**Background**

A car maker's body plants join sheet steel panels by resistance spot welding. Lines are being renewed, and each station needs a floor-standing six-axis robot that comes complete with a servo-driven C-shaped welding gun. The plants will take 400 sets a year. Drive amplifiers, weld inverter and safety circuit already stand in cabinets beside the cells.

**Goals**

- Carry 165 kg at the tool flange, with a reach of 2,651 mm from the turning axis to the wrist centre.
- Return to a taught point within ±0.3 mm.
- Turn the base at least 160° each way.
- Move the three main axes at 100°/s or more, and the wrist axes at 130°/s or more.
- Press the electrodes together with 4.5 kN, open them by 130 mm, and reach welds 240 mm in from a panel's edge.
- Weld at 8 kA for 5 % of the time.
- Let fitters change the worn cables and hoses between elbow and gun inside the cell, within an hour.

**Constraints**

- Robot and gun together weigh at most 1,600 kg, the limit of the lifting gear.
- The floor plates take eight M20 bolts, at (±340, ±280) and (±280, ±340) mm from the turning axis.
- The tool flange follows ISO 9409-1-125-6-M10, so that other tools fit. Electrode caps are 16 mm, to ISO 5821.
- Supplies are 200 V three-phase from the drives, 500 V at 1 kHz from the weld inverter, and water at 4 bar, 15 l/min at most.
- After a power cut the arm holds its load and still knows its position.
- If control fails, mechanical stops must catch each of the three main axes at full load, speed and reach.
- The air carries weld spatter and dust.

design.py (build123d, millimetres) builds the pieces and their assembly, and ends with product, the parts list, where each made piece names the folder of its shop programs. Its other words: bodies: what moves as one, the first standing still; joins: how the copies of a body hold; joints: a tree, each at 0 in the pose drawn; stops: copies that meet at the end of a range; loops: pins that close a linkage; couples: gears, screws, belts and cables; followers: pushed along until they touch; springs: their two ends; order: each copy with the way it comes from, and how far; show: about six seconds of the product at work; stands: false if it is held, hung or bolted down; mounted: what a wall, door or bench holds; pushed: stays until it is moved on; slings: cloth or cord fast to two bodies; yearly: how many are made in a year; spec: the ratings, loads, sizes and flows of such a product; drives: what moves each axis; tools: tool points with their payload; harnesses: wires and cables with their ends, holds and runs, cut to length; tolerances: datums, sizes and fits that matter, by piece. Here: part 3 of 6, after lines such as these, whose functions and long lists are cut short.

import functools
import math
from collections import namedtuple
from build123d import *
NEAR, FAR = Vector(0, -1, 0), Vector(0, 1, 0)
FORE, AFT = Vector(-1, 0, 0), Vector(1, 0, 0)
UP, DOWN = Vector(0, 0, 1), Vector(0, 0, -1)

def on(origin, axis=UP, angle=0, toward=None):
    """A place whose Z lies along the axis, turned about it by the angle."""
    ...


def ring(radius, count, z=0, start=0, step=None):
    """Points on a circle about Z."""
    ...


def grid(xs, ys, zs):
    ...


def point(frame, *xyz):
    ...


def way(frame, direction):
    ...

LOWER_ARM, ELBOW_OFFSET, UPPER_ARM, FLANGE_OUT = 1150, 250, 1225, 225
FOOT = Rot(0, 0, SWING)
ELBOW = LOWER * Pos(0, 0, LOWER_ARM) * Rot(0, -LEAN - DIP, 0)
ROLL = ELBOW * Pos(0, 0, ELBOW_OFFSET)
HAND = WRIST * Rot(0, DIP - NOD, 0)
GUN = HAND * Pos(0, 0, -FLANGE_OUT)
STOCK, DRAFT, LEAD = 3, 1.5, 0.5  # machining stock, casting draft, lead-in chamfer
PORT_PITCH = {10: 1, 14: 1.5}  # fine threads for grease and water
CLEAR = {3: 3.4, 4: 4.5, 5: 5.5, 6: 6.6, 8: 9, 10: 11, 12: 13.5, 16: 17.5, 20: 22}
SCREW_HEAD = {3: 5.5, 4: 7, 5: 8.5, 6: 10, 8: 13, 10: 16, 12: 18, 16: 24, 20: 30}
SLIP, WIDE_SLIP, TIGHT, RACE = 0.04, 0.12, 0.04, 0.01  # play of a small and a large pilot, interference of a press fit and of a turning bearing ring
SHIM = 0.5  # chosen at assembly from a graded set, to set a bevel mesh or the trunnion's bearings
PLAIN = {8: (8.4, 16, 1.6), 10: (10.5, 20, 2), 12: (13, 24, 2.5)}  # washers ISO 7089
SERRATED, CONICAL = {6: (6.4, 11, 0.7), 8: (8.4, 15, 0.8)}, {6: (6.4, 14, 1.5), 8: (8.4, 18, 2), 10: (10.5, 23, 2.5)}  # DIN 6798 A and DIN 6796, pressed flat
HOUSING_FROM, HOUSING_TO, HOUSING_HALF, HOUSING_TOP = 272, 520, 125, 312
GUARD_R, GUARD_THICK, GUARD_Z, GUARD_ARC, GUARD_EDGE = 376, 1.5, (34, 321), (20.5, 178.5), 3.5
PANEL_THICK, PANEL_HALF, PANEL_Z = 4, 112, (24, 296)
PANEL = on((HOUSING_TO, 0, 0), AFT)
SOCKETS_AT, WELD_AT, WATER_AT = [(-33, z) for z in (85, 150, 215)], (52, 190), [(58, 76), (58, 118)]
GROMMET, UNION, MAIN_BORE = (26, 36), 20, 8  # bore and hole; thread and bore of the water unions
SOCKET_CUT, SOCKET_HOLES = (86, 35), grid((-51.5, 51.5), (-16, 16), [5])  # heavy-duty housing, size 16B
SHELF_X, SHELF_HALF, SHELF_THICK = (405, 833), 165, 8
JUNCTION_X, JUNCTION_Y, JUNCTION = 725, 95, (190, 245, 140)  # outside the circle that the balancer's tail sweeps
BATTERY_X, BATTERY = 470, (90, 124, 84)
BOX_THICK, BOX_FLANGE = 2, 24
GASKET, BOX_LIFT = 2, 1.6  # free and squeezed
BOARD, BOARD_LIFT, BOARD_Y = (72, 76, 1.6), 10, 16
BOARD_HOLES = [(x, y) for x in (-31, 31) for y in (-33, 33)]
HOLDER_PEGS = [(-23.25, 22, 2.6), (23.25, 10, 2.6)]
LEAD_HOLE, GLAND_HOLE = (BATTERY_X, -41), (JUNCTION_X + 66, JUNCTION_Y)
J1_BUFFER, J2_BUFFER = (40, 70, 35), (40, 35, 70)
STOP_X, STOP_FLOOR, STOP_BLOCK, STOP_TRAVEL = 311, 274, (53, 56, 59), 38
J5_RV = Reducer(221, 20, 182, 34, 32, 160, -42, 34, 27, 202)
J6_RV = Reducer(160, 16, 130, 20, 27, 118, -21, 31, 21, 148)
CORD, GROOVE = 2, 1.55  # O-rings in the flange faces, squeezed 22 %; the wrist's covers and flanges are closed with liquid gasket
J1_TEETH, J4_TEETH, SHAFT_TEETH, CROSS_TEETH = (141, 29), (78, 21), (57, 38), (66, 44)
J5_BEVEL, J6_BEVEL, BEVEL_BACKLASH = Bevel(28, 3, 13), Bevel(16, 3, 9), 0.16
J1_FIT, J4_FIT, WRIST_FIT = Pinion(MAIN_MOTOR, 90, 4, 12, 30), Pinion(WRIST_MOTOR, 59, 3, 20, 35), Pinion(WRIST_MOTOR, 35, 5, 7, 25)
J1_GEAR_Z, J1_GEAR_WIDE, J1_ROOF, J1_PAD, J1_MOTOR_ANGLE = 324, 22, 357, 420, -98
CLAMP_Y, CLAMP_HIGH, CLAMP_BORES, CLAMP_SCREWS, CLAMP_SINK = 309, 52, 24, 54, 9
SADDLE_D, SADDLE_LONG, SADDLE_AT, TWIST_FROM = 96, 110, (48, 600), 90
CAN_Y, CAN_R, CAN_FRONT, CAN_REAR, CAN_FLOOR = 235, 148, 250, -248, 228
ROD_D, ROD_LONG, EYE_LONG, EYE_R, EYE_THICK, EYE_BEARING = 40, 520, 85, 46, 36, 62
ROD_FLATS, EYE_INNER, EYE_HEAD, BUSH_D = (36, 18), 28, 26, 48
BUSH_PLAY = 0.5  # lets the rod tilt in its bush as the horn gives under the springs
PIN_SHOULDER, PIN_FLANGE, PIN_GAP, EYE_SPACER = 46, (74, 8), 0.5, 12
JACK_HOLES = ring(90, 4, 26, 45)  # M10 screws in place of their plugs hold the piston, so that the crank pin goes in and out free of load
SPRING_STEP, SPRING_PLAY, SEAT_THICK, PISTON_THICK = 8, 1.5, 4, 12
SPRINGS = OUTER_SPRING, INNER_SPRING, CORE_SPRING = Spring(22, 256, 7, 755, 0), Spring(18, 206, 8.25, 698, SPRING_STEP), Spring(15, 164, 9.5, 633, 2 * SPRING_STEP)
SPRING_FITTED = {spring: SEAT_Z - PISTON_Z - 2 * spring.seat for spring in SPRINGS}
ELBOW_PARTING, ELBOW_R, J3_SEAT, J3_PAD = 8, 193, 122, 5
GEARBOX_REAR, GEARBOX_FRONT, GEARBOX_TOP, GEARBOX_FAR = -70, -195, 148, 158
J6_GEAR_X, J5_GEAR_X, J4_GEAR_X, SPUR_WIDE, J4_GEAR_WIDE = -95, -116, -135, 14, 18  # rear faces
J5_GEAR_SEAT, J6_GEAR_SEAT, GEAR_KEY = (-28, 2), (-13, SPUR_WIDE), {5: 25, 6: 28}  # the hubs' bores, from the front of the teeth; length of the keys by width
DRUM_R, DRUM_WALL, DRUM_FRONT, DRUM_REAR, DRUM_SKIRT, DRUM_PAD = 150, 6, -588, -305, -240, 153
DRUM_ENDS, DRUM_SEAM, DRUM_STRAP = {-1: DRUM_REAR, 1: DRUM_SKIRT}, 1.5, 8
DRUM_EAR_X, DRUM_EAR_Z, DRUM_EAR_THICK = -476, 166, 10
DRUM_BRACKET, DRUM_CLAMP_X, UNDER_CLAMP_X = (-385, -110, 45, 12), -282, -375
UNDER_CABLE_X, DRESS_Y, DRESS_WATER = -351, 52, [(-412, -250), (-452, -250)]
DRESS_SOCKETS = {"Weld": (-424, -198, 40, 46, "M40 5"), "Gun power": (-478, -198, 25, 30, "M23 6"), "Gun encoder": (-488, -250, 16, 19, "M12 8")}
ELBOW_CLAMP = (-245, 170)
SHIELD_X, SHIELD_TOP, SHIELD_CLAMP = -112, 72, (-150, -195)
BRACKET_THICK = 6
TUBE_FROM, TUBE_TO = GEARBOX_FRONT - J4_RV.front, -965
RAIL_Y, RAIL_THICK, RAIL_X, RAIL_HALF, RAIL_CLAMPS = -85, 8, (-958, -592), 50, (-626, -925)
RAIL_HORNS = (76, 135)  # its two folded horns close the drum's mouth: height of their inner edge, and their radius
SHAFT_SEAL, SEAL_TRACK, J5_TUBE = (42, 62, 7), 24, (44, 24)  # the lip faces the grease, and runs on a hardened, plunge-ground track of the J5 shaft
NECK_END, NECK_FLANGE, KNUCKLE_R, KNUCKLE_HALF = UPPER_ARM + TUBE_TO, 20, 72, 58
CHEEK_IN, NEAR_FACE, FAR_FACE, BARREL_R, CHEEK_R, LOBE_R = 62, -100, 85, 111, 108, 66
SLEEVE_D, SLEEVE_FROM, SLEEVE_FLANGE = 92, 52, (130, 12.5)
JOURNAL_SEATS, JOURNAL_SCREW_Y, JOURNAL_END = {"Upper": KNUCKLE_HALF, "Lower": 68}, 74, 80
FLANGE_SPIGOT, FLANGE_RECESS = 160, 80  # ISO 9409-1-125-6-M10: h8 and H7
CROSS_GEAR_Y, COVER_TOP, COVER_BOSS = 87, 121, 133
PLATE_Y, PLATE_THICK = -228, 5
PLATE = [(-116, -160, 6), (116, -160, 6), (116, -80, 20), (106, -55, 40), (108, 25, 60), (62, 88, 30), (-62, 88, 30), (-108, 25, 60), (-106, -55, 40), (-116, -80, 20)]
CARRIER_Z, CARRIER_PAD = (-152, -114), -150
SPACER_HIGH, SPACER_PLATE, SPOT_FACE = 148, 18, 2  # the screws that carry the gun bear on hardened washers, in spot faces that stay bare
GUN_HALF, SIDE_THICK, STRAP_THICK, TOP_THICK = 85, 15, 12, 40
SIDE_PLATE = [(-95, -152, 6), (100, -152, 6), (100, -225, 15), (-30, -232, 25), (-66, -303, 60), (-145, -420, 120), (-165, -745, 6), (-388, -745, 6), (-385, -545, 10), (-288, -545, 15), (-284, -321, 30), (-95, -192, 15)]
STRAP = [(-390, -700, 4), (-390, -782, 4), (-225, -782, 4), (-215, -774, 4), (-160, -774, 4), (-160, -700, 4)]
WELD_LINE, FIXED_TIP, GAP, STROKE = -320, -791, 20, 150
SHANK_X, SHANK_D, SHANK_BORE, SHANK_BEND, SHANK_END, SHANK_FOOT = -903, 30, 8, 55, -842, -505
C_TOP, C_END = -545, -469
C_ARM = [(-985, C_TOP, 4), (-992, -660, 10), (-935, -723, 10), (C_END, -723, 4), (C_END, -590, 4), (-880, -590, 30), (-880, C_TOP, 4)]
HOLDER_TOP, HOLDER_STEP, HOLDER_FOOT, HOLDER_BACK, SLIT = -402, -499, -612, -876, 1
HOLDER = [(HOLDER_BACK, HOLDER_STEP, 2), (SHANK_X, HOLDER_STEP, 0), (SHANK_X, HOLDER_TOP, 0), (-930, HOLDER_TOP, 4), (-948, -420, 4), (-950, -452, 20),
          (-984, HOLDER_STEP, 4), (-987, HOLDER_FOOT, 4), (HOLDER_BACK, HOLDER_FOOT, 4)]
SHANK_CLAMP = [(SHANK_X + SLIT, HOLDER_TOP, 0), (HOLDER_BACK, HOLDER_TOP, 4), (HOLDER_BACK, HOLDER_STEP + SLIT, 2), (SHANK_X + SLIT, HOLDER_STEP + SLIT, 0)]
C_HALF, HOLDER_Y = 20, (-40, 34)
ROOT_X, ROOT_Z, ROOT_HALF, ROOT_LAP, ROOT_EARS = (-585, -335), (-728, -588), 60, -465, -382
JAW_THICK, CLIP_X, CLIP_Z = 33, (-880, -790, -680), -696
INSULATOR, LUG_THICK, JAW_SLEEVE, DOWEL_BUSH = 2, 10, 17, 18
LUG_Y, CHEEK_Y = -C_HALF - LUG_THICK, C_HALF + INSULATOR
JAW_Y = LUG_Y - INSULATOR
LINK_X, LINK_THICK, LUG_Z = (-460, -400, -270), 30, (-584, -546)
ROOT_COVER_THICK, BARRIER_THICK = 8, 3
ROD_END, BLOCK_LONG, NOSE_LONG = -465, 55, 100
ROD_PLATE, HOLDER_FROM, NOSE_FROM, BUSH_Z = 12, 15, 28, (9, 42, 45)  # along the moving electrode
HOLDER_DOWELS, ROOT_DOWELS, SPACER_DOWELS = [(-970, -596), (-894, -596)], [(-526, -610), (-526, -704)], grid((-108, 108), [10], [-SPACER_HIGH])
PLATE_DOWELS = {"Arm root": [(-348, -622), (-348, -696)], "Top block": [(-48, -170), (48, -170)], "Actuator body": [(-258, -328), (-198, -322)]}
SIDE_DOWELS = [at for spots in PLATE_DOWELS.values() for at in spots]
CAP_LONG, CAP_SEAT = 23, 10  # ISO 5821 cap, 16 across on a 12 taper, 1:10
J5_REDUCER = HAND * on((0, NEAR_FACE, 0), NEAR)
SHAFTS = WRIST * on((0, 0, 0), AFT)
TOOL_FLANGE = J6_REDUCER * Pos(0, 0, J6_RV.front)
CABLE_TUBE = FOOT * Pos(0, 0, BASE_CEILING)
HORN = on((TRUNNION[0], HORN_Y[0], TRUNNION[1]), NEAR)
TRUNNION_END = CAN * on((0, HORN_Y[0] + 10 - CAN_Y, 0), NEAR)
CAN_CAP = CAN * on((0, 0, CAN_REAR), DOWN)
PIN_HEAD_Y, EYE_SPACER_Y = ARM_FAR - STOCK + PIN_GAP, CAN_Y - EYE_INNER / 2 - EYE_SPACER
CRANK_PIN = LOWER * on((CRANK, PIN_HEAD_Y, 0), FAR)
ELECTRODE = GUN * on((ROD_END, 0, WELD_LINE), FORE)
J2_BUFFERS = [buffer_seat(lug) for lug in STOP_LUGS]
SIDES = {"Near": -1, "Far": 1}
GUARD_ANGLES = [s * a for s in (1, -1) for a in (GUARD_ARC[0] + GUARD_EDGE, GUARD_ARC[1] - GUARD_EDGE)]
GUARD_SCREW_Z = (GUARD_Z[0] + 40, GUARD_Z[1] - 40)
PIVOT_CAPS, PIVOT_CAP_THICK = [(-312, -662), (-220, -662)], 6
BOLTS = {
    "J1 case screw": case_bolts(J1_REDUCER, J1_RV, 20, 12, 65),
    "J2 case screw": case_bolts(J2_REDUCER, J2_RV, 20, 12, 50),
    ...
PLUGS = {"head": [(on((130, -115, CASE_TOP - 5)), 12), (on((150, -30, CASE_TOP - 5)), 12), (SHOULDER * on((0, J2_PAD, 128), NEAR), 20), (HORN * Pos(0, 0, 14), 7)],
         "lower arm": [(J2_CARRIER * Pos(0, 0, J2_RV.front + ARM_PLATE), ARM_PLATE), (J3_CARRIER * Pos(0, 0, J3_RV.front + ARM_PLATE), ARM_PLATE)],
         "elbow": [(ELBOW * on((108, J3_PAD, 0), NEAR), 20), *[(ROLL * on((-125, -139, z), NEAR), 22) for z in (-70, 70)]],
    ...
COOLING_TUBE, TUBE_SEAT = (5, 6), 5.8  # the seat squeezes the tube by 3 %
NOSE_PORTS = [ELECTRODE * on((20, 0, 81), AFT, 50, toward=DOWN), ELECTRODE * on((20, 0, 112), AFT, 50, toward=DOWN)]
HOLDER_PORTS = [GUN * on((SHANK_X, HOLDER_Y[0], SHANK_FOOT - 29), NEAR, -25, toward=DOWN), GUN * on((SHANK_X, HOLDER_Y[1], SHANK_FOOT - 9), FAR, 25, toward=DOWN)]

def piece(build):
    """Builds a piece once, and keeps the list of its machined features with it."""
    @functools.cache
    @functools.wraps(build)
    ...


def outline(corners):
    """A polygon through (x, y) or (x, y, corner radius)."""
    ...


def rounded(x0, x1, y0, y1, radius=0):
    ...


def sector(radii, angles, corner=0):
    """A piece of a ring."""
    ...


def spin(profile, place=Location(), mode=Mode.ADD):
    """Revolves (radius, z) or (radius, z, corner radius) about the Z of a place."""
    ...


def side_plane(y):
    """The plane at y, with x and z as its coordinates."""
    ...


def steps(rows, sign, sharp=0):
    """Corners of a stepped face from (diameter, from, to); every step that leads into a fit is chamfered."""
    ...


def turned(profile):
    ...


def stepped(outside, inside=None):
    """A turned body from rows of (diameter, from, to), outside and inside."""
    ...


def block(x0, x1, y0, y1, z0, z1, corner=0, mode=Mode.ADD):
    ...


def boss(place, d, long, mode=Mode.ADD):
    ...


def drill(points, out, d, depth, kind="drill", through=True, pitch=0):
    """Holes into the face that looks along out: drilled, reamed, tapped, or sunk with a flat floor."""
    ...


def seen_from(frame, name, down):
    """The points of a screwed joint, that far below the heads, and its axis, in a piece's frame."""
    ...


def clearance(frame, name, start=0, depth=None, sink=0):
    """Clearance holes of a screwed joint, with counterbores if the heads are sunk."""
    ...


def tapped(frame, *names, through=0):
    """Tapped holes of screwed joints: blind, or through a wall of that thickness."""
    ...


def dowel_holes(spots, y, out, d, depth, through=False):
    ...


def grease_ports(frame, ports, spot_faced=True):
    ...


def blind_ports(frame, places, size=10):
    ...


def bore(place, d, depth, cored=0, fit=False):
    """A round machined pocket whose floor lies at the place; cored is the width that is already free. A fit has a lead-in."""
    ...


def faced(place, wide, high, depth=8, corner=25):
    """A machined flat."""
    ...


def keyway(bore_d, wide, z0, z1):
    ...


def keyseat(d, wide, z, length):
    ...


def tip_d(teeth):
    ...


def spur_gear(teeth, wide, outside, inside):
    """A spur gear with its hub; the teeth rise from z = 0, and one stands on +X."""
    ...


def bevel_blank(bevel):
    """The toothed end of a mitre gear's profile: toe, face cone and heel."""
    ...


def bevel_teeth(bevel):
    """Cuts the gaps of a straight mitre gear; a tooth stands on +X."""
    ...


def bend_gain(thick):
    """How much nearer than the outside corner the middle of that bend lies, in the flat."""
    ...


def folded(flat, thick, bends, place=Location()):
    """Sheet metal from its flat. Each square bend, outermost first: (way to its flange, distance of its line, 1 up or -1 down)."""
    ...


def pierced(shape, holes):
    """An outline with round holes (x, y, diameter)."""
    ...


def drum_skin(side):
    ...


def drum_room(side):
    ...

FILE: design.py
@piece
def make_drum_half(side):
    with BuildPart() as drum:
        add(drum_skin(side))
        add(drum_room(side), mode=Mode.SUBTRACT)
        for z in (-128, 128):
            faced(on(((DRUM_FRONT + DRUM_REAR) / 2, side * DRUM_SEAM, z), NEAR * side), 390, 60, DRUM_SEAM + STOCK)
        faced(on((-340, 0, GEARBOX_TOP)), 110, 130, 5)
        faced(on((UNDER_CLAMP_X, 0, DRUM_STRAP - DRUM_PAD), DOWN), 170, 130, 4 * STOCK)
        for name, wall in (("Drum screw", 16), ("Drum strap screw", 11)):
            points, out = seen_from(ROLL, name, BOLTS[name].grip)
            drill([p for p in points if p.Y * side > 0], out, BOLTS[name].size, wall, "tap")
        if side < 0:
            clearance(ROLL, "Drum ear screw")
        else:
            tapped(ROLL, "Drum ear screw", through=DRUM_EAR_THICK)
    return drum.part


def make_near_drum_half():
    return make_drum_half(-1)


def make_far_drum_half():
    return make_drum_half(1)


SPACER_POST = (106, 124, -36, 48)


@functools.cache
def spacer_skin():
    x0, x1, y0, y1 = SPACER_POST
    with BuildPart() as skin:
        extrude(Plane.XY.offset(-SPACER_HIGH - STOCK) * rounded(-x1 - 5, x1 + 5, -92, 104, 28), SPACER_PLATE + STOCK, taper=2)
        extrude(Plane.XY.offset(-SPACER_PLATE) * outline([(x1 + 2, y0 - 4, 16), (x1 + 2, y1 + 3, 16), (0, 86, 82), (-x1 - 2, y1 + 3, 16), (-x1 - 2, y0 - 4, 16), (0, -98, 84)]), SPACER_PLATE + STOCK, taper=2)
        with BuildSketch(side_plane(y1)):
            add(rounded(-x1, x1, 5 - SPACER_HIGH, -5, 8))
            add(rounded(-x0, x0, 15 - SPACER_HIGH, -17, 30), mode=Mode.SUBTRACT)
        extrude(amount=y1 - y0)
    return skin.part


@functools.cache
def spacer_room():
    with BuildPart() as room:
        boss(Pos(0, 0, -SPACER_HIGH - STOCK), 150, 40)
    return room.part


@piece
def make_gun_spacer():
    with BuildPart() as spacer:
        add(spacer_skin())
        add(spacer_room(), mode=Mode.SUBTRACT)
        faced(on((0, 6, -SPACER_HIGH), DOWN), 300, 220, STOCK + 1)
        faced(on((0, 0, 0)), 300, 210, STOCK + 1)
        bore(Pos(0, 0, -6), FLANGE_RECESS, 6, fit=True)
        drill(SPACER_DOWELS, DOWN, 10, 13, "ream", False)
        drill(ring(62.5, 1, 0, 90), UP, 10, SPACER_PLATE, "ream")
        for name in ("Spacer screw", "Gun screw"):
            _, washer, thick = PLAIN[BOLTS[name].size]
            drill(*seen_from(GUN, name, thick - SPOT_FACE), washer + 2, SPOT_FACE, "sink")
            clearance(GUN, name, thick - SPOT_FACE)
        tapped(GUN, "Large clamp screw B", through=SPACER_PLATE)
    return spacer.part


# ======== Gears and shafts

J1_GEAR = Pos(0, 0, J1_GEAR_Z)
J4_GEAR = ROLL * on((J4_GEAR_X - J4_GEAR_WIDE, 0, 0), AFT)
J5_SHAFT_FROM, J6_SHAFT_FROM, J5_COUPLING, J6_COUPLING = 200, 166, (90, 240), (135, 195)
J5_GEAR_Z, J6_GEAR_Z = UPPER_ARM + J5_GEAR_X - SPUR_WIDE, UPPER_ARM + J6_GEAR_X - SPUR_WIDE
J5_KEYS, J6_KEYS, STEADY_Z = (110, 220), (150, 180), 570
TRACK_FROM = UPPER_ARM + TUBE_FROM - J5_SHAFT_FROM - 2 - SEAL_TRACK / 2
SUN_BEARING = J5_GEAR_X - SPUR_WIDE + J5_GEAR_SEAT[0] - 12 - J4_GEAR_X + J4_GEAR_WIDE
INPUT_KEYS = {6: (44, 20), 5: (25.5, 14)}  # middle and length of the keys on the J5 and J6 reducers' inputs, by width
CROSS_BEARING = (54, 71.5)
CROSS_KEY_Y = (CROSS_BEARING[1] + CROSS_GEAR_Y + SPUR_WIDE) / 2


def pinion(teeth, wide, hub, fit):
    """A motor pinion: teeth from z = 0, then the hub."""
    spur_gear(teeth, wide, [(tip_d(teeth), 0, wide), (hub, wide, fit.long)], [(fit.motor.shaft, 0, fit.long)])
    keyway(fit.motor.shaft, fit.motor.key, 0, fit.long)


@piece
def make_pinion_cap(fit):
    """In its motor's frame. The spigot stops 1 short of the shaft's end, so that the flange bears on the pinion."""
    motor = fit.motor
    start, seat, face = motor.shaft_out + 1, motor.shaft_out + fit.grip, motor.shoulder + fit.long
    sunk = [(SCREW_HEAD[motor.end_screw] + 2, seat, face + fit.flange)] * (seat < face)
    with BuildPart() as cap:
        stepped([(motor.shaft - WIDE_SLIP, start, face), (motor.collar, face, face + fit.flange)], [(CLEAR[motor.end_screw], start, seat), *sunk])
    return cap.part


def make_j1_pinion_cap():
    return make_pinion_cap(J1_FIT)


def make_j4_pinion_cap():
    return make_pinion_cap(J4_FIT)


def make_wrist_pinion_cap():
    return make_pinion_cap(WRIST_FIT)


@piece
def make_j1_pinion():
    with BuildPart() as gear:
        pinion(J1_TEETH[1], J1_GEAR_WIDE + 4, 52, J1_FIT)
    return gear.part


@piece
def make_j4_pinion():
    with BuildPart() as gear:
        pinion(J4_TEETH[1], J4_GEAR_WIDE + 2, 36, J4_FIT)
    return gear.part


@piece
def make_wrist_pinion():
    with BuildPart() as gear:
        pinion(SHAFT_TEETH[1], SPUR_WIDE, 38, WRIST_FIT)
    return gear.part


@piece
def make_j1_centre_gear():
    with BuildPart() as gear:
        spur_gear(J1_TEETH[0], J1_GEAR_WIDE, [(tip_d(J1_TEETH[0]), 0, J1_GEAR_WIDE)], [(130, 0, J1_GEAR_WIDE)])
        clearance(J1_GEAR, "J1 gear screw")
    return gear.part


@piece
def make_j4_centre_gear():
    with BuildPart() as gear:
        spur_gear(J4_TEETH[0], J4_GEAR_WIDE, [(tip_d(J4_TEETH[0]), 0, J4_GEAR_WIDE)], [(62, 0, J4_GEAR_WIDE)])
        clearance(J4_GEAR, "J4 gear screw", sink=9)
    return gear.part


@piece
def make_j5_shaft_gear():
    z0, z1 = J5_GEAR_SEAT
    with BuildPart() as gear:  # dished, so that the hub of the J6 gear reaches into it
        spur_gear(SHAFT_TEETH[0], SPUR_WIDE, [(50, z0, -4), (60, -4, 0), (tip_d(SHAFT_TEETH[0]), 0, SPUR_WIDE)], [(35, z0, z1), (48, z1, SPUR_WIDE)])
        keyway(35, 6, z0, z1)
    return gear.part


@piece
def make_j6_shaft_gear():
    with BuildPart() as gear:
        spur_gear(SHAFT_TEETH[0], SPUR_WIDE, [(30, J6_GEAR_SEAT[0], 0), (tip_d(SHAFT_TEETH[0]), 0, SPUR_WIDE)], [(17, *J6_GEAR_SEAT)])
        keyway(17, 5, *J6_GEAR_SEAT)
    return gear.part


@piece
def make_cross_gear(teeth):
    hub = CROSS_BEARING[1] - CROSS_GEAR_Y
    with BuildPart() as gear:
        spur_gear(teeth, SPUR_WIDE, [(27, hub, 0), (tip_d(teeth), 0, SPUR_WIDE)], [(17, hub, SPUR_WIDE)])
        keyway(17, 5, hub, SPUR_WIDE)
    return gear.part


def make_upper_cross_gear():
    return make_cross_gear(CROSS_TEETH[0])


def make_lower_cross_gear():
    return make_cross_gear(CROSS_TEETH[1])


@piece
def make_j5_drive_shaft():
    seat, clip = (J5_GEAR_Z + z - J5_SHAFT_FROM for z in J5_GEAR_SEAT)
    socket = J5_COUPLING[1] - J5_SHAFT_FROM
    with BuildPart() as shaft:
        stepped([(35 - SLIP, 0, socket), (J5_TUBE[0], socket, TRACK_FROM), (SHAFT_SEAL[0], TRACK_FROM, seat - 12), (40 + RACE, seat - 12, seat),
                 (35 + TIGHT / 2, seat, clip), (33, clip, clip + 1.6), (35 - SLIP, clip + 1.6, clip + 5)], [(J5_TUBE[1], 0, clip + 5)])
        keyseat(35, 6, J5_KEYS[1] - J5_SHAFT_FROM, 28)
        keyseat(35, 6, (seat + clip) / 2, GEAR_KEY[6])
    return shaft.part


@piece
def make_j6_drive_shaft():
    seat, clip = (J6_GEAR_Z + z - J6_SHAFT_FROM for z in J6_GEAR_SEAT)
    socket = J6_COUPLING[1] - J6_SHAFT_FROM
    with BuildPart() as shaft:
        stepped([(17 - SLIP, 0, socket), (20, socket, seat), (17 + TIGHT / 2, seat, clip), (16.2, clip, clip + 1.1), (17 + RACE, clip + 1.1, clip + 13)])
        keyseat(17, 5, J6_KEYS[1] - J6_SHAFT_FROM, 20)
        keyseat(17, 5, (seat + clip) / 2, GEAR_KEY[5])
    return shaft.part


@piece
def make_j5_coupling():
    long = J5_COUPLING[1] - J5_COUPLING[0]
    with BuildPart() as sleeve:
        stepped([(50, 0, long)], [(35, 0, long)])
        keyway(35, 6, 0, long)
        drill([(0, 25, z - J5_COUPLING[0]) for z in J5_KEYS], FAR, 6, 9, "tap")
    return sleeve.part


@piece
def make_steady_bush():
    """Guides the middle of the J6 shaft in the greased J5 shaft; over its whole span it would whirl just under its top speed."""
    with BuildPart() as bush:
        stepped([(23.7, 0, 20)], [(20.05, 0, 20)])
    return bush.part


@piece
def make_j6_coupling():
    long = J6_COUPLING[1] - J6_COUPLING[0]
    with BuildPart() as sleeve:
        stepped([(30, 0, long)], [(17, 0, long)])
        keyway(17, 5, 0, long)
        drill([(0, 15, z - J6_COUPLING[0]) for z in J6_KEYS], FAR, 6, 8, "tap")
    return sleeve.part


def mitre(bevel, heel, shank, inside):
    """A mitre gear: the toothed cone, its heel (radius, z, z), and rows of (diameter, from, to) behind it and inside."""
    turned(bevel_blank(bevel) + [(heel[0], heel[1]), (heel[0], heel[2]), (shank[0][0] / 2, heel[2])] + steps(shank, 1)[2:] + steps(inside, -1)[::-1])
    bevel_teeth(bevel)


J5_TOE, J6_TOE = bevel_blank(J5_BEVEL)[0][1], bevel_blank(J6_BEVEL)[0][1]
J5_HEEL, J6_HEEL = (38, 46, 49), (20, 28, 30)


@piece
def make_j5_bevel_pinion():
    with BuildPart() as gear:
        mitre(J5_BEVEL, J5_HEEL, [(48, 49, 54), (40 + RACE, 54, 84.2), (37.5, 84.2, 86.05), (40 + RACE, 86.05, J5_COUPLING[0]), (35 - SLIP, J5_COUPLING[0], 130)], [(30 - RACE, J5_TOE, 51), (24, 51, 130)])
        keyseat(35, 6, J5_KEYS[0], 28)
    return gear.part


@piece
def make_j5_bevel_gear():
    with BuildPart() as gear:
        mitre(J5_BEVEL, J5_HEEL, [(44, 49, 56)], [(20, J5_TOE, 56)])
        keyway(20, 6, J5_TOE, 56)
    return gear.part


@piece
def make_j6_bevel_pinion():
    with BuildPart() as gear:
        mitre(J6_BEVEL, J6_HEEL, [(21, 30, 37), (17 + RACE, 37, 165)], [(0, J6_TOE, 165)])
        keyseat(17, 5, J6_KEYS[0], 20)
    return gear.part


@piece
def make_cross_shaft():
    clip = CROSS_GEAR_Y + SPUR_WIDE
    with BuildPart() as gear:
        mitre(J6_BEVEL, J6_HEEL, [(24, 30, CROSS_BEARING[0]), (17 + RACE, CROSS_BEARING[0], clip), (16.2, clip, clip + 1.1), (17 + RACE, clip + 1.1, clip + 4)], [(0, J6_TOE, clip + 4)])
        keyseat(17, 5, CROSS_KEY_Y, GEAR_KEY[5])
    return gear.part


@piece
def make_j6_bevel_gear():
    with BuildPart() as gear:
        mitre(J6_BEVEL, J6_HEEL, [(30, 30, 34)], [(14, J6_TOE, 34)])
        keyway(14, 5, J6_TOE, 34)
    return gear.part


# ======== Turned pieces

@piece
def make_cable_tube():
    with BuildPart() as tube:
        stepped([(146, -8, 0), (110 - WIDE_SLIP, 0, 258)], [(98, -8, 258)])
        clearance(CABLE_TUBE, "Cable tube screw")
    return tube.part


@piece
def make_tube_liner():
    """Half of the plastic lining in which the torsion cables twist, with a rounded mouth."""
    with BuildPart() as liner:
        turned([(46, -130), (48.5, -130), (49 + TIGHT, -128), (49 + TIGHT, 0), (54, 0), (54, 5, 1), (46, 5, 4.5)])
    return liner.part


@piece
def make_cable_saddle():
    floor, rim = BOLTS["Saddle screw"].grip - PLAIN[12][2], SADDLE_LONG - 4
    with BuildPart() as saddle:
        turned([(SADDLE_D / 2, 0), (SADDLE_D / 2, rim - 8), (SADDLE_D / 2 + 5, rim), (SADDLE_D / 2 + 5, SADDLE_LONG), (CLEAR[12] / 2, SADDLE_LONG), (CLEAR[12] / 2, 0)])
        drill([(0, 0, SADDLE_LONG)], UP, PLAIN[12][1] + 2, SADDLE_LONG - floor, "sink")
    return saddle.part


@piece
def make_pinion_sleeve():
    seat, end = NECK_END + SHIM, NECK_END + SLEEVE_FLANGE[1]
    with BuildPart() as sleeve:
        stepped([(SLEEVE_D - SLIP, SLEEVE_FROM, seat), (SLEEVE_FLANGE[0] - WIDE_SLIP, seat, end)], [(80 + SLIP, SLEEVE_FROM, 84.2), (72, 84.2, 96), (80, 96, end)])
        clearance(SHAFTS, "Sleeve screw", sink=6.5)
    return sleeve.part


@piece
def make_journal(level="Upper"):
    seat, screws = JOURNAL_SEATS[level] + SHIM, f"{level} journal screw"
    with BuildPart() as journal:
        stepped([(56 - SLIP, 34, seat), (80 + RACE, seat, JOURNAL_END)], [(40 + SLIP, 34, CROSS_BEARING[1]), (34, CROSS_BEARING[1], JOURNAL_END)])
        clearance(BOLTS[screws].frame, screws, sink=JOURNAL_END - JOURNAL_SCREW_Y)
    return journal.part


def make_lower_journal():
    return make_journal("Lower")


@piece
def make_reducer_cover():
    with BuildPart() as cover:
        turned([(91.5, J5_RV.thick), (BARREL_R - 1, J5_RV.thick), (BARREL_R, J5_RV.thick + 1), (BARREL_R, 39, 2.5), (92, 39), (85, 46, 6), (0, 46), (0, 37), (82, 37), (91.5, 33)])
        drill(*seen_from(J5_REDUCER, "J5 case screw", -9), 14, 9, "sink")
        clearance(J5_REDUCER, "J5 case screw", depth=10)
        drill([point(J5_REDUCER.inverse() * PLUGS["hand"][0][0], 0, 0, 0)], UP, 10, 9, "tap", pitch=PORT_PITCH[10])
    return cover.part


@piece
def make_tool_flange():
    with BuildPart() as flange:  # ISO 9409-1-125-6-M10
        stepped([(180, -3, 14), (FLANGE_SPIGOT - SLIP, 14, 22)], [(J6_RV.carrier, -3, 0), (40, 0, 14), (FLANGE_RECESS, 14, 22)])
        clearance(TOOL_FLANGE, "J6 output screw", sink=11)
        tapped(TOOL_FLANGE, "Spacer screw")
        drill(ring(62.5, 1, 22, -90), UP, 10, 14, "ream", False)
    return flange.part


@piece
def make_centring_plug():
    with BuildPart() as plug:
        stepped([(FLANGE_RECESS - SLIP, -6, 7.8)])
    return plug.part


@piece
def make_can_cap():
    with BuildPart() as cap:
        turned([(124, -5), (132.5, -5), (133 - WIDE_SLIP / 2, -4.5), (133 - WIDE_SLIP / 2, 0), (CAN_R, 0), (CAN_R, 15, 2), (128, 15), (104, 26, 60), (0, 26), (0, 16), (104, 16), (124, 6)])
        clearance(CAN_CAP, "Can cap screw", sink=7)
        drill(JACK_HOLES, UP, 10, 10, "tap")
    return cap.part


SPRING_STEPS = [(spring.outer - 2 * spring.wire - SPRING_PLAY, spring.seat, spring.seat + SPRING_STEP) for spring in SPRINGS]
STEPS_HIGH, STEPS_HOLLOW = SPRING_STEPS[-1][2], 116


@piece
def make_piston():
    with BuildPart() as piston:
        stepped([(OUTER_SPRING.outer, -PISTON_THICK, 0), *SPRING_STEPS], [(CLEAR[20], -PISTON_THICK, 0), (ROD_D + 0.1, 0, 12), (STEPS_HOLLOW, 12, STEPS_HIGH)])
    return piston.part


@piece
def make_spring_seat():
    """Lies on the can's floor, centred by the rod's bush."""
    with BuildPart() as seat:
        stepped([(OUTER_SPRING.outer, -SEAT_THICK, 0), *SPRING_STEPS], [(BUSH_D + 0.3, -SEAT_THICK, 6), (STEPS_HOLLOW, 6, STEPS_HIGH)])
    return seat.part


def make_outer_spring():
    return make_ring(OUTER_SPRING.outer - 2 * OUTER_SPRING.wire, OUTER_SPRING.outer, SPRING_FITTED[OUTER_SPRING])


def make_inner_spring():
    return make_ring(INNER_SPRING.outer - 2 * INNER_SPRING.wire, INNER_SPRING.outer, SPRING_FITTED[INNER_SPRING])


def make_core_spring():
    return make_ring(CORE_SPRING.outer - 2 * CORE_SPRING.wire, CORE_SPRING.outer, SPRING_FITTED[CORE_SPRING])


@piece
def make_balancer_rod():
    with BuildPart() as rod:
        stepped([(ROD_D, 0, ROD_LONG)])
        drill([(0, 0, 0)], DOWN, 20, 40, "tap", False)
        drill([(0, 0, ROD_LONG)], UP, 20, 40, "tap", False)
        for out in (AFT, FORE):  # spanner flats, to tighten the eye and the piston against
            faced(on(out * ROD_FLATS[0] / 2 + UP * (ROD_LONG - ROD_FLATS[1] + 26), out), 110, 52, 3)
    return rod.part


def eye_outline():
    half = [(ROD_D / 2, -EYE_LONG, 2), (EYE_R, -18, EYE_R - 1), (EYE_R, EYE_R, EYE_R - 1)]
    return side_plane(EYE_THICK / 2) * outline(half + [(-x, z, r) for x, z, r in half[::-1]])


@piece
def make_rod_eye():
    with BuildPart() as eye:
        extrude(eye_outline(), EYE_THICK)
        for out in (NEAR, FAR):  # the head passes over the spacer in the arm's fork
            faced(on(out * EYE_HEAD / 2 + UP * 39, out), 110, 150, (EYE_THICK - EYE_HEAD) / 2)
        bore(on((0, EYE_THICK / 2 + 1, 0), NEAR), EYE_BEARING - TIGHT / 2, (EYE_THICK + EYE_HEAD) / 2 + 1, fit=True)  # ISO 12240-1 series E, M7
        drill([(0, 0, -EYE_LONG)], DOWN, 20, 35, "tap", False)
    return eye.part


@piece
def make_rod_bush():
    with BuildPart() as bush:
        stepped([(BUSH_D + 2 * TIGHT, -52, 0), (60, 0, 4)], [(ROD_D + 2, -52, -40), (ROD_D + BUSH_PLAY, -40, 4)])  # pressing it in and the rod's chrome take up a fifth of the play
    return bush.part


@piece
def make_crank_pin():
    (flange, thick), eye = PIN_FLANGE, CAN_Y - PIN_HEAD_Y
    with BuildPart() as pin:  # both seats hardened, and ground to g6
        stepped([(ROD_D - SLIP / 2, -112, eye + EYE_INNER / 2), (PIN_SHOULDER - SLIP / 2, eye + EYE_INNER / 2, 0), (flange, 0, thick)])
        clearance(CRANK_PIN, "Crank pin screw", depth=thick)
    return pin.part


@piece
def make_eye_spacer():
    with BuildPart() as spacer:
        stepped([(PIN_SHOULDER - WIDE_SLIP, 0, EYE_SPACER)], [(ROD_D + 0.2, 0, EYE_SPACER)])
    return spacer.part


@piece
def make_trunnion_plate():
    with BuildPart() as plate:
        stepped([(80, 0, 6)])
        clearance(TRUNNION_END, "Trunnion screw")
    return plate.part


@piece
def make_horn_cap():
    with BuildPart() as cap:
        turned([(45, -10), (49.5, -10), (50 - SLIP / 2, -9.5), (50 - SLIP / 2, 0), (68, 0), (68, 6, 2), (52, 6), (48, 14, 4), (0, 14), (0, 7), (45, 7)])
        clearance(HORN, "Horn cap screw")
        grease_ports(HORN, PLUGS["head"][3:], False)
    return cap.part


# ======== Sheet and plate

def screw_holes(frame, *names):
    return [(p.X, p.Y, CLEAR[BOLTS[name].size]) for name in names for p in seen_from(frame, name, 0)[0]]


@piece
def make_base_guard():
    with BuildPart() as guard:
        extrude(Plane.XY.offset(GUARD_Z[0]) * sector((GUARD_R, GUARD_R + GUARD_THICK), GUARD_ARC), GUARD_Z[1] - GUARD_Z[0])
        for angle in GUARD_ANGLES[:2]:
            for z in GUARD_SCREW_Z:
                boss(Rot(0, 0, angle) * on((GUARD_R - 1, 0, z), AFT), 7, GUARD_THICK + 2, Mode.SUBTRACT)
    return guard.part


@piece
def make_connector_panel():
    with BuildSketch() as flat:
        add(pierced(rounded(-PANEL_HALF, PANEL_HALF, *PANEL_Z, 8), screw_holes(FOOT * PANEL, "Panel screw") + [(*WELD_AT, GROMMET[1])] + [(*at, UNION + 0.5) for at in WATER_AT]))
        with Locations(*SOCKETS_AT):
            RectangleRounded(*SOCKET_CUT, 3, mode=Mode.SUBTRACT)
    with BuildPart() as panel:
        folded(flat.sketch, PANEL_THICK, [])
        tapped(FOOT * PANEL, "Socket screw", through=PANEL_THICK)
    return panel.part


SHELF = FOOT * Pos(0, 0, HOUSING_TOP)


@piece
def make_shelf():
    near, far = JUNCTION_Y - SHELF_HALF, JUNCTION_Y + SHELF_HALF
    with BuildPart() as shelf:
        plan = outline([(SHELF_X[0], -120, 8), (520, -120, 20), (615, near, 10), (SHELF_X[1], near, 8), (SHELF_X[1], far, 8), (615, far, 10), (520, 120, 20), (SHELF_X[0], 120, 8)])
        folded(pierced(plan, screw_holes(SHELF, "Shelf screw") + [(*LEAD_HOLE, 25), (*GLAND_HOLE, 32.5), (JUNCTION_X, JUNCTION_Y, 50)]), SHELF_THICK, [])
        tapped(SHELF, "Junction box screw", "Battery box screw", "Terminal screw", "Bonding screw", through=SHELF_THICK)
        drill([(BATTERY_X + x, BOARD_Y + y, SHELF_THICK) for x, y in BOARD_HOLES], UP, 3, SHELF_THICK, "tap")
    return shelf.part

def hood(size, screws):
    """The roof and sides of a box, with a flange along each side."""
    (long, wide, high), gain, bolts = size, bend_gain(BOX_THICK), BOLTS[screws]
    foot = wide / 2 + high - 3 * gain
    edge = foot + BOX_FLANGE + BOX_THICK - gain
    holes = [(x, math.copysign(edge - (wide / 2 + BOX_FLANGE - abs(y)), y), CLEAR[bolts.size]) for x, y, _ in bolts.points]
    bends = [(FAR, foot, 1), (NEAR, foot, 1), (FAR, wide / 2 - gain, -1), (NEAR, wide / 2 - gain, -1)]
    folded(pierced(rounded(-long / 2, long / 2, -edge, edge, 4), holes), BOX_THICK, bends, Pos(0, 0, high - BOX_THICK))


@piece
def make_box_end(size):
    half, high = size[1] / 2 - BOX_THICK, size[2] - BOX_THICK
    with BuildPart() as wall:
        folded(outline([(-half, 0), (half, 0), (half, high, BOX_THICK), (-half, high, BOX_THICK)]), BOX_THICK, [])
    return wall.part


def make_junction_box_end():
    return make_box_end(JUNCTION)


def make_battery_box_end():
    return make_box_end(BATTERY)


def box_ends(at, size):
    return [at * Rot(0, 0, turn) * on((size[0] / 2 - BOX_THICK, 0, BOX_LIFT), AFT) for turn in (0, 180)]


@piece
def make_box_gasket(size, screws):
    x, y, bolts = size[0] / 2, size[1] / 2, BOLTS[screws]
    with BuildSketch() as flat:
        add(pierced(rounded(-x - 4, x + 4, -y - BOX_FLANGE, y + BOX_FLANGE, 4), screw_holes(bolts.frame, screws)))
        add(rounded(7 - x, x - 7, 6 - y, y - 6, 3), mode=Mode.SUBTRACT)
    with BuildPart() as gasket:
        folded(flat.sketch, GASKET, [])
    return gasket.part


def make_junction_box_gasket():
    return make_box_gasket(JUNCTION, "Junction box screw")


def make_battery_box_gasket():
    return make_box_gasket(BATTERY, "Battery box screw")


@piece
def make_shim(inner, outer, screws):
    with BuildSketch() as disc:
        Circle(outer / 2)
    with BuildPart() as shim:
        folded(pierced(disc.sketch, screw_holes(BOLTS[screws].frame, screws) + [(0, 0, inner)]), SHIM, [])
    return shim.part


def make_sleeve_shim():
    return make_shim(SLEEVE_D + 1, SLEEVE_FLANGE[0] - 2, "Sleeve screw")


def make_journal_shim():
    return make_shim(56.5, 79, "Upper journal screw")


@piece
def make_junction_box():
    with BuildPart() as box:
        hood(JUNCTION, "Junction box screw")
    return box.part


@piece
def make_battery_box():
    with BuildPart() as box:
        hood(BATTERY, "Battery box screw")
    return box.part


ELBOW_BRACKET = ELBOW * on((0, GEARBOX_FAR, 0), FAR)


@piece
def make_elbow_bracket():
    gain = bend_gain(BRACKET_THICK)
    first = -GEARBOX_FRONT - gain
    second = first + CLAMP_Y - GEARBOX_FAR - 2 * gain
    end, low = second + 78 - gain, -ELBOW_CLAMP[1]
    flat = outline([(-115, -215, 8), (-first - 25, -215, 10), (-second + 25, low + 70, 10), (-end, low + 70, 8), (-end, low - 70, 8), (-second + 25, low - 70, 10), (-first - 25, -345, 10), (-115, -345, 8)])
    with BuildPart() as bracket:
        folded(pierced(flat, screw_holes(ELBOW_BRACKET, "Elbow bracket screw")), BRACKET_THICK, [(FORE, second, -1), (FORE, first, 1)])
        tapped(ELBOW_BRACKET, "Twin clamp screw F", through=BRACKET_THICK)
    return bracket.part


SHIELD = ELBOW * on((0, J3_PAD, 0), NEAR)


@piece
def make_motor_shield():
    gain = bend_gain(BRACKET_THICK)
    first, second = SHIELD_X - gain, SHIELD_TOP - gain
    end, top = first + 245 - gain, second + 58 - gain
    flat = outline([(-172, -85, 8), (end, -85, 25), (end, top, 6), (end - 92, top, 6), (end - 92, 52, 6), (-172, 52, 8)])
    with BuildPart() as shield:
        folded(pierced(flat, screw_holes(SHIELD, "Shield screw")), BRACKET_THICK, [(FAR, second, 1), (AFT, first, 1)])
        tapped(SHIELD, "Small clamp screw C", through=BRACKET_THICK)
    return shield.part


RAIL = ROLL * on((0, RAIL_Y, 0), NEAR)


@piece
def make_cable_rail():
    gain, (inner, radius) = bend_gain(RAIL_THICK), RAIL_HORNS
    line, outside = RAIL_X[1] - gain, RAIL_THICK - RAIL_Y
    axis, neck = line - gain + outside, math.ceil(math.sqrt(radius ** 2 - (outside - 2 * RAIL_THICK) ** 2))
    half = [(RAIL_X[0], RAIL_HALF, 10), (line - 90, RAIL_HALF, 20), (line - 45, neck, 10), (axis, neck, 0)]
    with BuildSketch() as flat:
        with Locations((axis, 0)):
            Circle(radius)
        add(outline(half + [(x, -y, r) for x, y, r in half[::-1]]))
        add(rounded(line - 10, axis + 2 * radius, -inner, inner, 1), mode=Mode.SUBTRACT)
    holes = screw_holes(RAIL, "Rail screw") + [(axis + x, y, 12) for x, y, _ in grid((-35, 35), (-108, 108), [0])]
    with BuildPart() as rail:
        folded(pierced(flat.sketch, holes), RAIL_THICK, [(AFT, line, -1)])
        tapped(RAIL, "Small clamp screw B", "Large clamp screw A", through=RAIL_THICK)
    return rail.part


DRUM_BRACKET_AT = ROLL * Pos(0, 0, GEARBOX_TOP)


@piece
def make_drum_bracket():
    x0, x1, half, thick = DRUM_BRACKET
    with BuildPart() as bracket:
        folded(rounded(x0, x1, -half, half, 10), thick, [])
        clearance(DRUM_BRACKET_AT, "Drum bracket screw")
        clearance(DRUM_BRACKET_AT, "Drum screw")
        tapped(DRUM_BRACKET_AT, "Small clamp screw A", through=thick)
    return bracket.part


DRUM_STRAP_AT = ROLL * on((UNDER_CLAMP_X, 0, DRUM_STRAP - DRUM_PAD), DOWN)
DRESS_FLANGE = [(UNDER_CLAMP_X - 69, -168, 4), (-506, -168, 8), (-506, -272, 8), (-392, -272, 8)]


def dress_place(x, z, *_):
    """A place on the near face of the strap's flange."""
    return ROLL * on((x, DRESS_Y - DRUM_STRAP, z), NEAR)


@piece
def make_drum_strap():
    gain = bend_gain(DRUM_STRAP)
    line = DRESS_Y - gain

    def flange(x, z, size):
        return x - UNDER_CLAMP_X, z + DRUM_PAD - DRUM_STRAP + gain - line, size

    flat = outline([(69, -34, 6), (69, 34, 6), (-69, 34, 6), *[flange(*corner) for corner in DRESS_FLANGE], (DRESS_FLANGE[-1][0] - UNDER_CLAMP_X, -34, 1)])
    holes = [flange(x, z, d + 0.5) for x, z, d, *_ in DRESS_SOCKETS.values()] + [flange(*at, UNION + 0.5) for at in DRESS_WATER]
    with BuildPart() as strap:
        folded(pierced(flat, holes), DRUM_STRAP, [(NEAR, line, 1)])
        clearance(DRUM_STRAP_AT, "Drum strap screw")
        tapped(DRUM_STRAP_AT, "Small clamp screw E", through=DRUM_STRAP)
    return strap.part


WRIST_PLATE = HAND * on((0, PLATE_Y, 0), NEAR)


@piece
def make_wrist_plate():
    with BuildPart() as plate:
        folded(pierced(outline(PLATE), screw_holes(WRIST_PLATE, "Wrist plate screw")), PLATE_THICK, [])
    return plate.part


def cuboid(size, corner):
    block(-size[0] / 2, size[0] / 2, -size[1] / 2, size[1] / 2, 0, size[2], corner)


@piece
def make_stop_block():
    """Lies loose in its greased slot; the table above it keeps it from tipping."""
    with BuildPart() as stop:
        cuboid(STOP_BLOCK, 2)
    return stop.part


@piece
def make_stop_buffer():
    with BuildPart() as buffer:
        cuboid(J1_BUFFER, 4)
        drill([(0, 0, J1_BUFFER[2])], UP, SCREW_HEAD[6] + 1, J1_BUFFER[2] - BOLTS["Stop buffer screw"].grip, "sink")
        drill([(0, 0, J1_BUFFER[2])], UP, CLEAR[6], J1_BUFFER[2])
    return buffer.part


@piece
def make_shoulder_buffer():
    with BuildPart() as buffer:  # its screw lies so deep that the crash doesn't reach it
        cuboid(J2_BUFFER, 3)
        clearance(J2_BUFFERS[0], "Shoulder buffer screw A", sink=J2_BUFFER[2] - BOLTS["Shoulder buffer screw A"].grip)
    return buffer.part


@piece
def make_backup_board():
    with BuildPart() as board:
        extrude(pierced(rounded(-BOARD[0] / 2, BOARD[0] / 2, -BOARD[1] / 2, BOARD[1] / 2), [(x, y, 3.2) for x, y in BOARD_HOLES] + HOLDER_PEGS), BOARD[2])
    return board.part


@piece
def make_plate_carrier():
    half = [(114, NEAR_FACE, 8), (114, PLATE_Y, 2), (96, PLATE_Y, 2), (96, CARRIER_PAD, 25)]  # with the wrist plate, a guide in which the conduit slides
    with BuildPart() as carrier:
        extrude(Plane.XY.offset(CARRIER_Z[0]) * outline(half + [(-x, y, r) for x, y, r in half[::-1]]), CARRIER_Z[1] - CARRIER_Z[0])
        clearance(HAND, "Carrier screw", sink=20)
        tapped(HAND, "Wrist plate screw")
    return carrier.part


# ======== The gun

def gun_side(y):
    return GUN * on((0, y, 0), NEAR)


def plate_dowel_holes(name):
    for side in SIDES.values():
        dowel_holes(PLATE_DOWELS[name], side * GUN_HALF, FAR * side, 10, 17)


def sleeve_holes(y, depth):
    drill([(x, y, z) for x, _, z in BOLTS["Jaw screw"].points], NEAR, JAW_SLEEVE + 0.5, depth)


@piece
def make_side_plate():
    with BuildPart() as plate:
        folded(outline(SIDE_PLATE), SIDE_THICK, [])
        for joint in ("top", "actuator", "transformer", "root", "cap", "strap", "corner"):
            clearance(gun_side(-GUN_HALF), f"Near {joint} screw", BOLTS[f"Near {joint} screw"].grip - SIDE_THICK)
        drill([(*at, SIDE_THICK) for at in SIDE_DOWELS], UP, 10, SIDE_THICK, "ream")
    return plate.part


@piece
def make_foot_plate():
    with BuildPart() as strap:
        folded(outline(STRAP), STRAP_THICK, [])
        for joint in ("strap", "corner", "tie"):
            clearance(gun_side(-GUN_HALF - SIDE_THICK), f"Near {joint} screw", depth=STRAP_THICK)
    return strap.part


@piece
def make_pivot_cap():
    with BuildPart() as cap:
        stepped([(60, 0, PIVOT_CAP_THICK)], [(CLEAR[10], 0, PIVOT_CAP_THICK)])
    return cap.part


@piece
def make_top_block():
    with BuildPart() as top:
        block(-122, 128, -GUN_HALF, GUN_HALF, -SPACER_HIGH - TOP_THICK, -SPACER_HIGH, 6)
        tapped(GUN, "Gun screw", "Near top screw", "Far top screw")
        drill(SPACER_DOWELS, UP, 10, 13, "ream", False)
        plate_dowel_holes("Top block")
    return top.part


@piece
def make_tie_plate():
    with BuildPart() as plate:
        block(-385, -165, -GUN_HALF - SIDE_THICK, GUN_HALF + SIDE_THICK, -770, -750, 4)
        tapped(GUN, "Near tie screw", "Far tie screw")
    return plate.part


@piece
def make_arm_root():
    with BuildPart() as root:
        block(ROOT_EARS, ROOT_X[1], -GUN_HALF, GUN_HALF, *ROOT_Z)
        block(ROOT_LAP, ROOT_EARS, -ROOT_HALF, ROOT_HALF, *ROOT_Z)
        block(ROOT_X[0], ROOT_LAP, CHEEK_Y, ROOT_HALF, *ROOT_Z)
        for out in (NEAR, FAR):
            bore(on((-422, 0, -662), out), 56, ROOT_HALF)
        tapped(GUN, "Near root screw", "Far root screw", "Near corner screw", "Far corner screw", "Root cover screw")
        tapped(GUN, "Jaw screw", through=ROOT_HALF - C_HALF)
        dowel_holes(ROOT_DOWELS, CHEEK_Y, NEAR, 12, 25)
        plate_dowel_holes("Arm root")
    return root.part


@piece
def make_arm_jaw():
    with BuildPart() as jaw:
        extrude(side_plane(JAW_Y) * rounded(ROOT_X[0], ROOT_LAP - 3, ROOT_Z[0] + 4, ROOT_Z[1], 6), JAW_THICK)
        clearance(GUN, "Jaw screw", depth=JAW_THICK)
        tapped(GUN, "Jaw cover screw")
    return jaw.part


@piece
def make_c_arm():
    with BuildPart() as arm:
        extrude(side_plane(C_HALF) * outline(C_ARM), 2 * C_HALF)
        sleeve_holes(-C_HALF, 2 * C_HALF)
        tapped(GUN, "Holder screw")
        tapped(GUN, "Near clip screw", "Far clip screw")
        dowel_holes(HOLDER_DOWELS, -C_HALF, NEAR, 12, 2 * C_HALF, True)
        dowel_holes(ROOT_DOWELS, -C_HALF, NEAR, DOWEL_BUSH, 2 * C_HALF, True)
    return arm.part


@piece
def make_arm_insulator():
    with BuildPart() as plate:
        extrude(side_plane(CHEEK_Y) * rounded(ROOT_X[0] - 3, ROOT_LAP - 1, ROOT_Z[0], ROOT_Z[1] - 0.5, 3), INSULATOR)
        drill([(x, C_HALF, z) for x, _, z in BOLTS["Jaw screw"].points] + [(x, C_HALF, z) for x, z in ROOT_DOWELS], NEAR, 12.5, INSULATOR)
    return plate.part


@piece
def make_screw_insulator():
    with BuildPart() as sleeve:
        stepped([(JAW_SLEEVE, 0, 2 * C_HALF + LUG_THICK - 0.5)], [(12.5, 0, 2 * C_HALF + LUG_THICK - 0.5)])
    return sleeve.part


@piece
def make_dowel_insulator():
    with BuildPart() as bush:
        stepped([(DOWEL_BUSH + 2 * TIGHT, 0, 30)], [(12, 0, 30)])
    return bush.part


@piece
def make_arm_lug():
    low, high = C_ARM[3][1], C_ARM[4][1]
    with BuildPart() as lug:
        extrude(side_plane(-C_HALF) * outline([(ROOT_X[0], low, 6), (C_END, low, 4), (C_END, LUG_Z[0], 10.5), (LINK_X[1], LUG_Z[0], 2), (LINK_X[1], LUG_Z[1], 2), (-480, LUG_Z[1], 12), (-525, high, 12), (ROOT_X[0], high, 6)]), LUG_THICK)
        sleeve_holes(LUG_Y, LUG_THICK)
        clearance(GUN, "Link foot screw", CONICAL[10][2])
    return lug.part


@piece
def make_root_cover():
    """Keeps spatter from bridging the insulation of the C arm."""
    notch = [(-492, LUG_Y - 7, 2), (-532, LUG_Y - 7, 11), (-532, 7 - C_HALF, 11), (-492, 7 - C_HALF, 2)]
    with BuildPart() as cover:
        extrude(Plane.XY.offset(ROOT_Z[1]) * outline([(ROOT_X[0], -62, 4), (-492, -62, 4), *notch, (-492, ROOT_HALF, 4), (ROOT_X[0], ROOT_HALF, 4)]), ROOT_COVER_THICK)
        clearance(GUN, "Root cover screw")
        clearance(GUN, "Jaw cover screw")
    return cover.part


def shank_seat(floor):
    drill([(SHANK_X, 0, HOLDER_TOP)], UP, SHANK_D - 0.5, HOLDER_TOP - floor, "sink")
    bore(Pos(SHANK_X, 0, floor), SHANK_D, HOLDER_TOP - floor, SHANK_D - 0.5, fit=True)


@piece
def make_fixed_holder():
    with BuildPart() as holder:
        extrude(side_plane(HOLDER_Y[1]) * outline(HOLDER), HOLDER_Y[1] - HOLDER_Y[0])
        block(-1000, -860, -C_HALF, HOLDER_Y[1], HOLDER_FOOT - 8, C_TOP, mode=Mode.SUBTRACT)
        shank_seat(SHANK_FOOT)
        drill([(SHANK_X, 0, SHANK_FOOT)], UP, SHANK_RING + 2 * CORD, GROOVE, "sink")  # seat of the O-ring
        drill([(SHANK_X, 0, SHANK_FOOT)], UP, 12, 14, "sink")  # water ways
        drill([(SHANK_X, 0, SHANK_FOOT - 14)], UP, TUBE_SEAT, 19, through=False)
        blind_ports(GUN, HOLDER_PORTS)
        for port, depth in zip(HOLDER_PORTS, HOLDER_Y):
            drill([point(GUN.inverse() * port, 0, 0, 0)], way(GUN.inverse() * port, UP), 5, abs(depth))
        tapped(GUN, "Shank clamp screw")
        clearance(GUN, "Holder screw", sink=11)
        dowel_holes(HOLDER_DOWELS, -C_HALF, FAR, 12, 15)
    return holder.part


@piece
def make_shank_clamp():
    """Four screws draw it across the slit, so that the shank bears and conducts over three diameters of its length."""
    with BuildPart() as clamp:
        extrude(side_plane(HOLDER_Y[1]) * outline(SHANK_CLAMP), HOLDER_Y[1] - HOLDER_Y[0])
        shank_seat(HOLDER_STEP)
        clearance(GUN, "Shank clamp screw", sink=9)
    return clamp.part


def cap_taper(z):
    """The end of a shank whose cap begins at z: ISO 5821, 12 across, 1:10."""
    return [(7.5, z - 3), (6.15, z - 3), (6 - CAP_SEAT / 20, z + CAP_SEAT), (SHANK_BORE / 2, z + CAP_SEAT)]


FIXED_CAP, MOVING_CAP = FIXED_TIP - CAP_LONG - SHANK_END, ROD_END - FIXED_TIP - GAP - CAP_LONG
SHANK_TIP = GUN * on((SHANK_END, 0, WELD_LINE), AFT)
SHANK_POINT = [(SHANK_D / 2 + 1, 1), *cap_taper(FIXED_CAP)[:3]]


@piece
def make_bent_shank():
    with BuildPart() as shank:
        with BuildLine(Plane.XZ):
            FilletPolyline((SHANK_X, SHANK_FOOT), (SHANK_X, WELD_LINE), (SHANK_END + SHANK_POINT[-1][1], WELD_LINE), radius=SHANK_BEND)
        with BuildSketch(Pos(SHANK_X, 0, SHANK_FOOT)):
            Circle(SHANK_D / 2)
            Circle(SHANK_BORE / 2, mode=Mode.SUBTRACT)
        sweep()
        spin([*SHANK_POINT, (SHANK_D, SHANK_POINT[-1][1])], GUN.inverse() * SHANK_TIP, Mode.SUBTRACT)
    return shank.part


@piece
def make_straight_shank():
    mouth = BLOCK_LONG + NOSE_LONG
    with BuildPart() as shank:  # a 1:10 taper holds and seals it in the nose; the shoulder stands off for a lever
        turned([(SHANK_BORE / 2, mouth - 24), (8.8 + RACE, mouth - 24), (10.2 + RACE, mouth + 4), (12, mouth + 4), (12, mouth + 80), *cap_taper(MOVING_CAP)])
    return shank.part


@piece
def make_electrode_nose():
    mouth = BLOCK_LONG + NOSE_LONG
    with BuildPart() as nose:
        turned([(0, NOSE_FROM), (17.5, NOSE_FROM), (18 + TIGHT, NOSE_FROM + 1), (18 + TIGHT, BLOCK_LONG), (23, BLOCK_LONG), (23, mouth - 18), (17, mouth), (10.5, mouth), (9.95, mouth - 1), (8.7, mouth - 26), (0, mouth - 26)])
        drill([(0, 0, mouth - 26)], UP, 12, 27, "sink")  # water ways
        drill([(0, 0, mouth - 53)], UP, TUBE_SEAT, 23, through=False)
        ports = [point(ELECTRODE.inverse() * port, 0, 0, 0) for port in NOSE_PORTS]
        drill([p + AFT * 3 for p in ports], AFT, 18, 3, "sink")
        blind_ports(ELECTRODE, NOSE_PORTS)
        drill(ports, AFT, 5, 20)
    return nose.part


HOLDER_REAR, HOLDER_FRONT = ROD_END - HOLDER_FROM, ROD_END - BLOCK_LONG
HOLDER_RIB = [(HOLDER_FRONT, WELD_LINE - 24), (HOLDER_FRONT - 42, WELD_LINE - 24), (HOLDER_FRONT - 42, WELD_LINE - 28), (HOLDER_FRONT, WELD_LINE - 42, 25)]
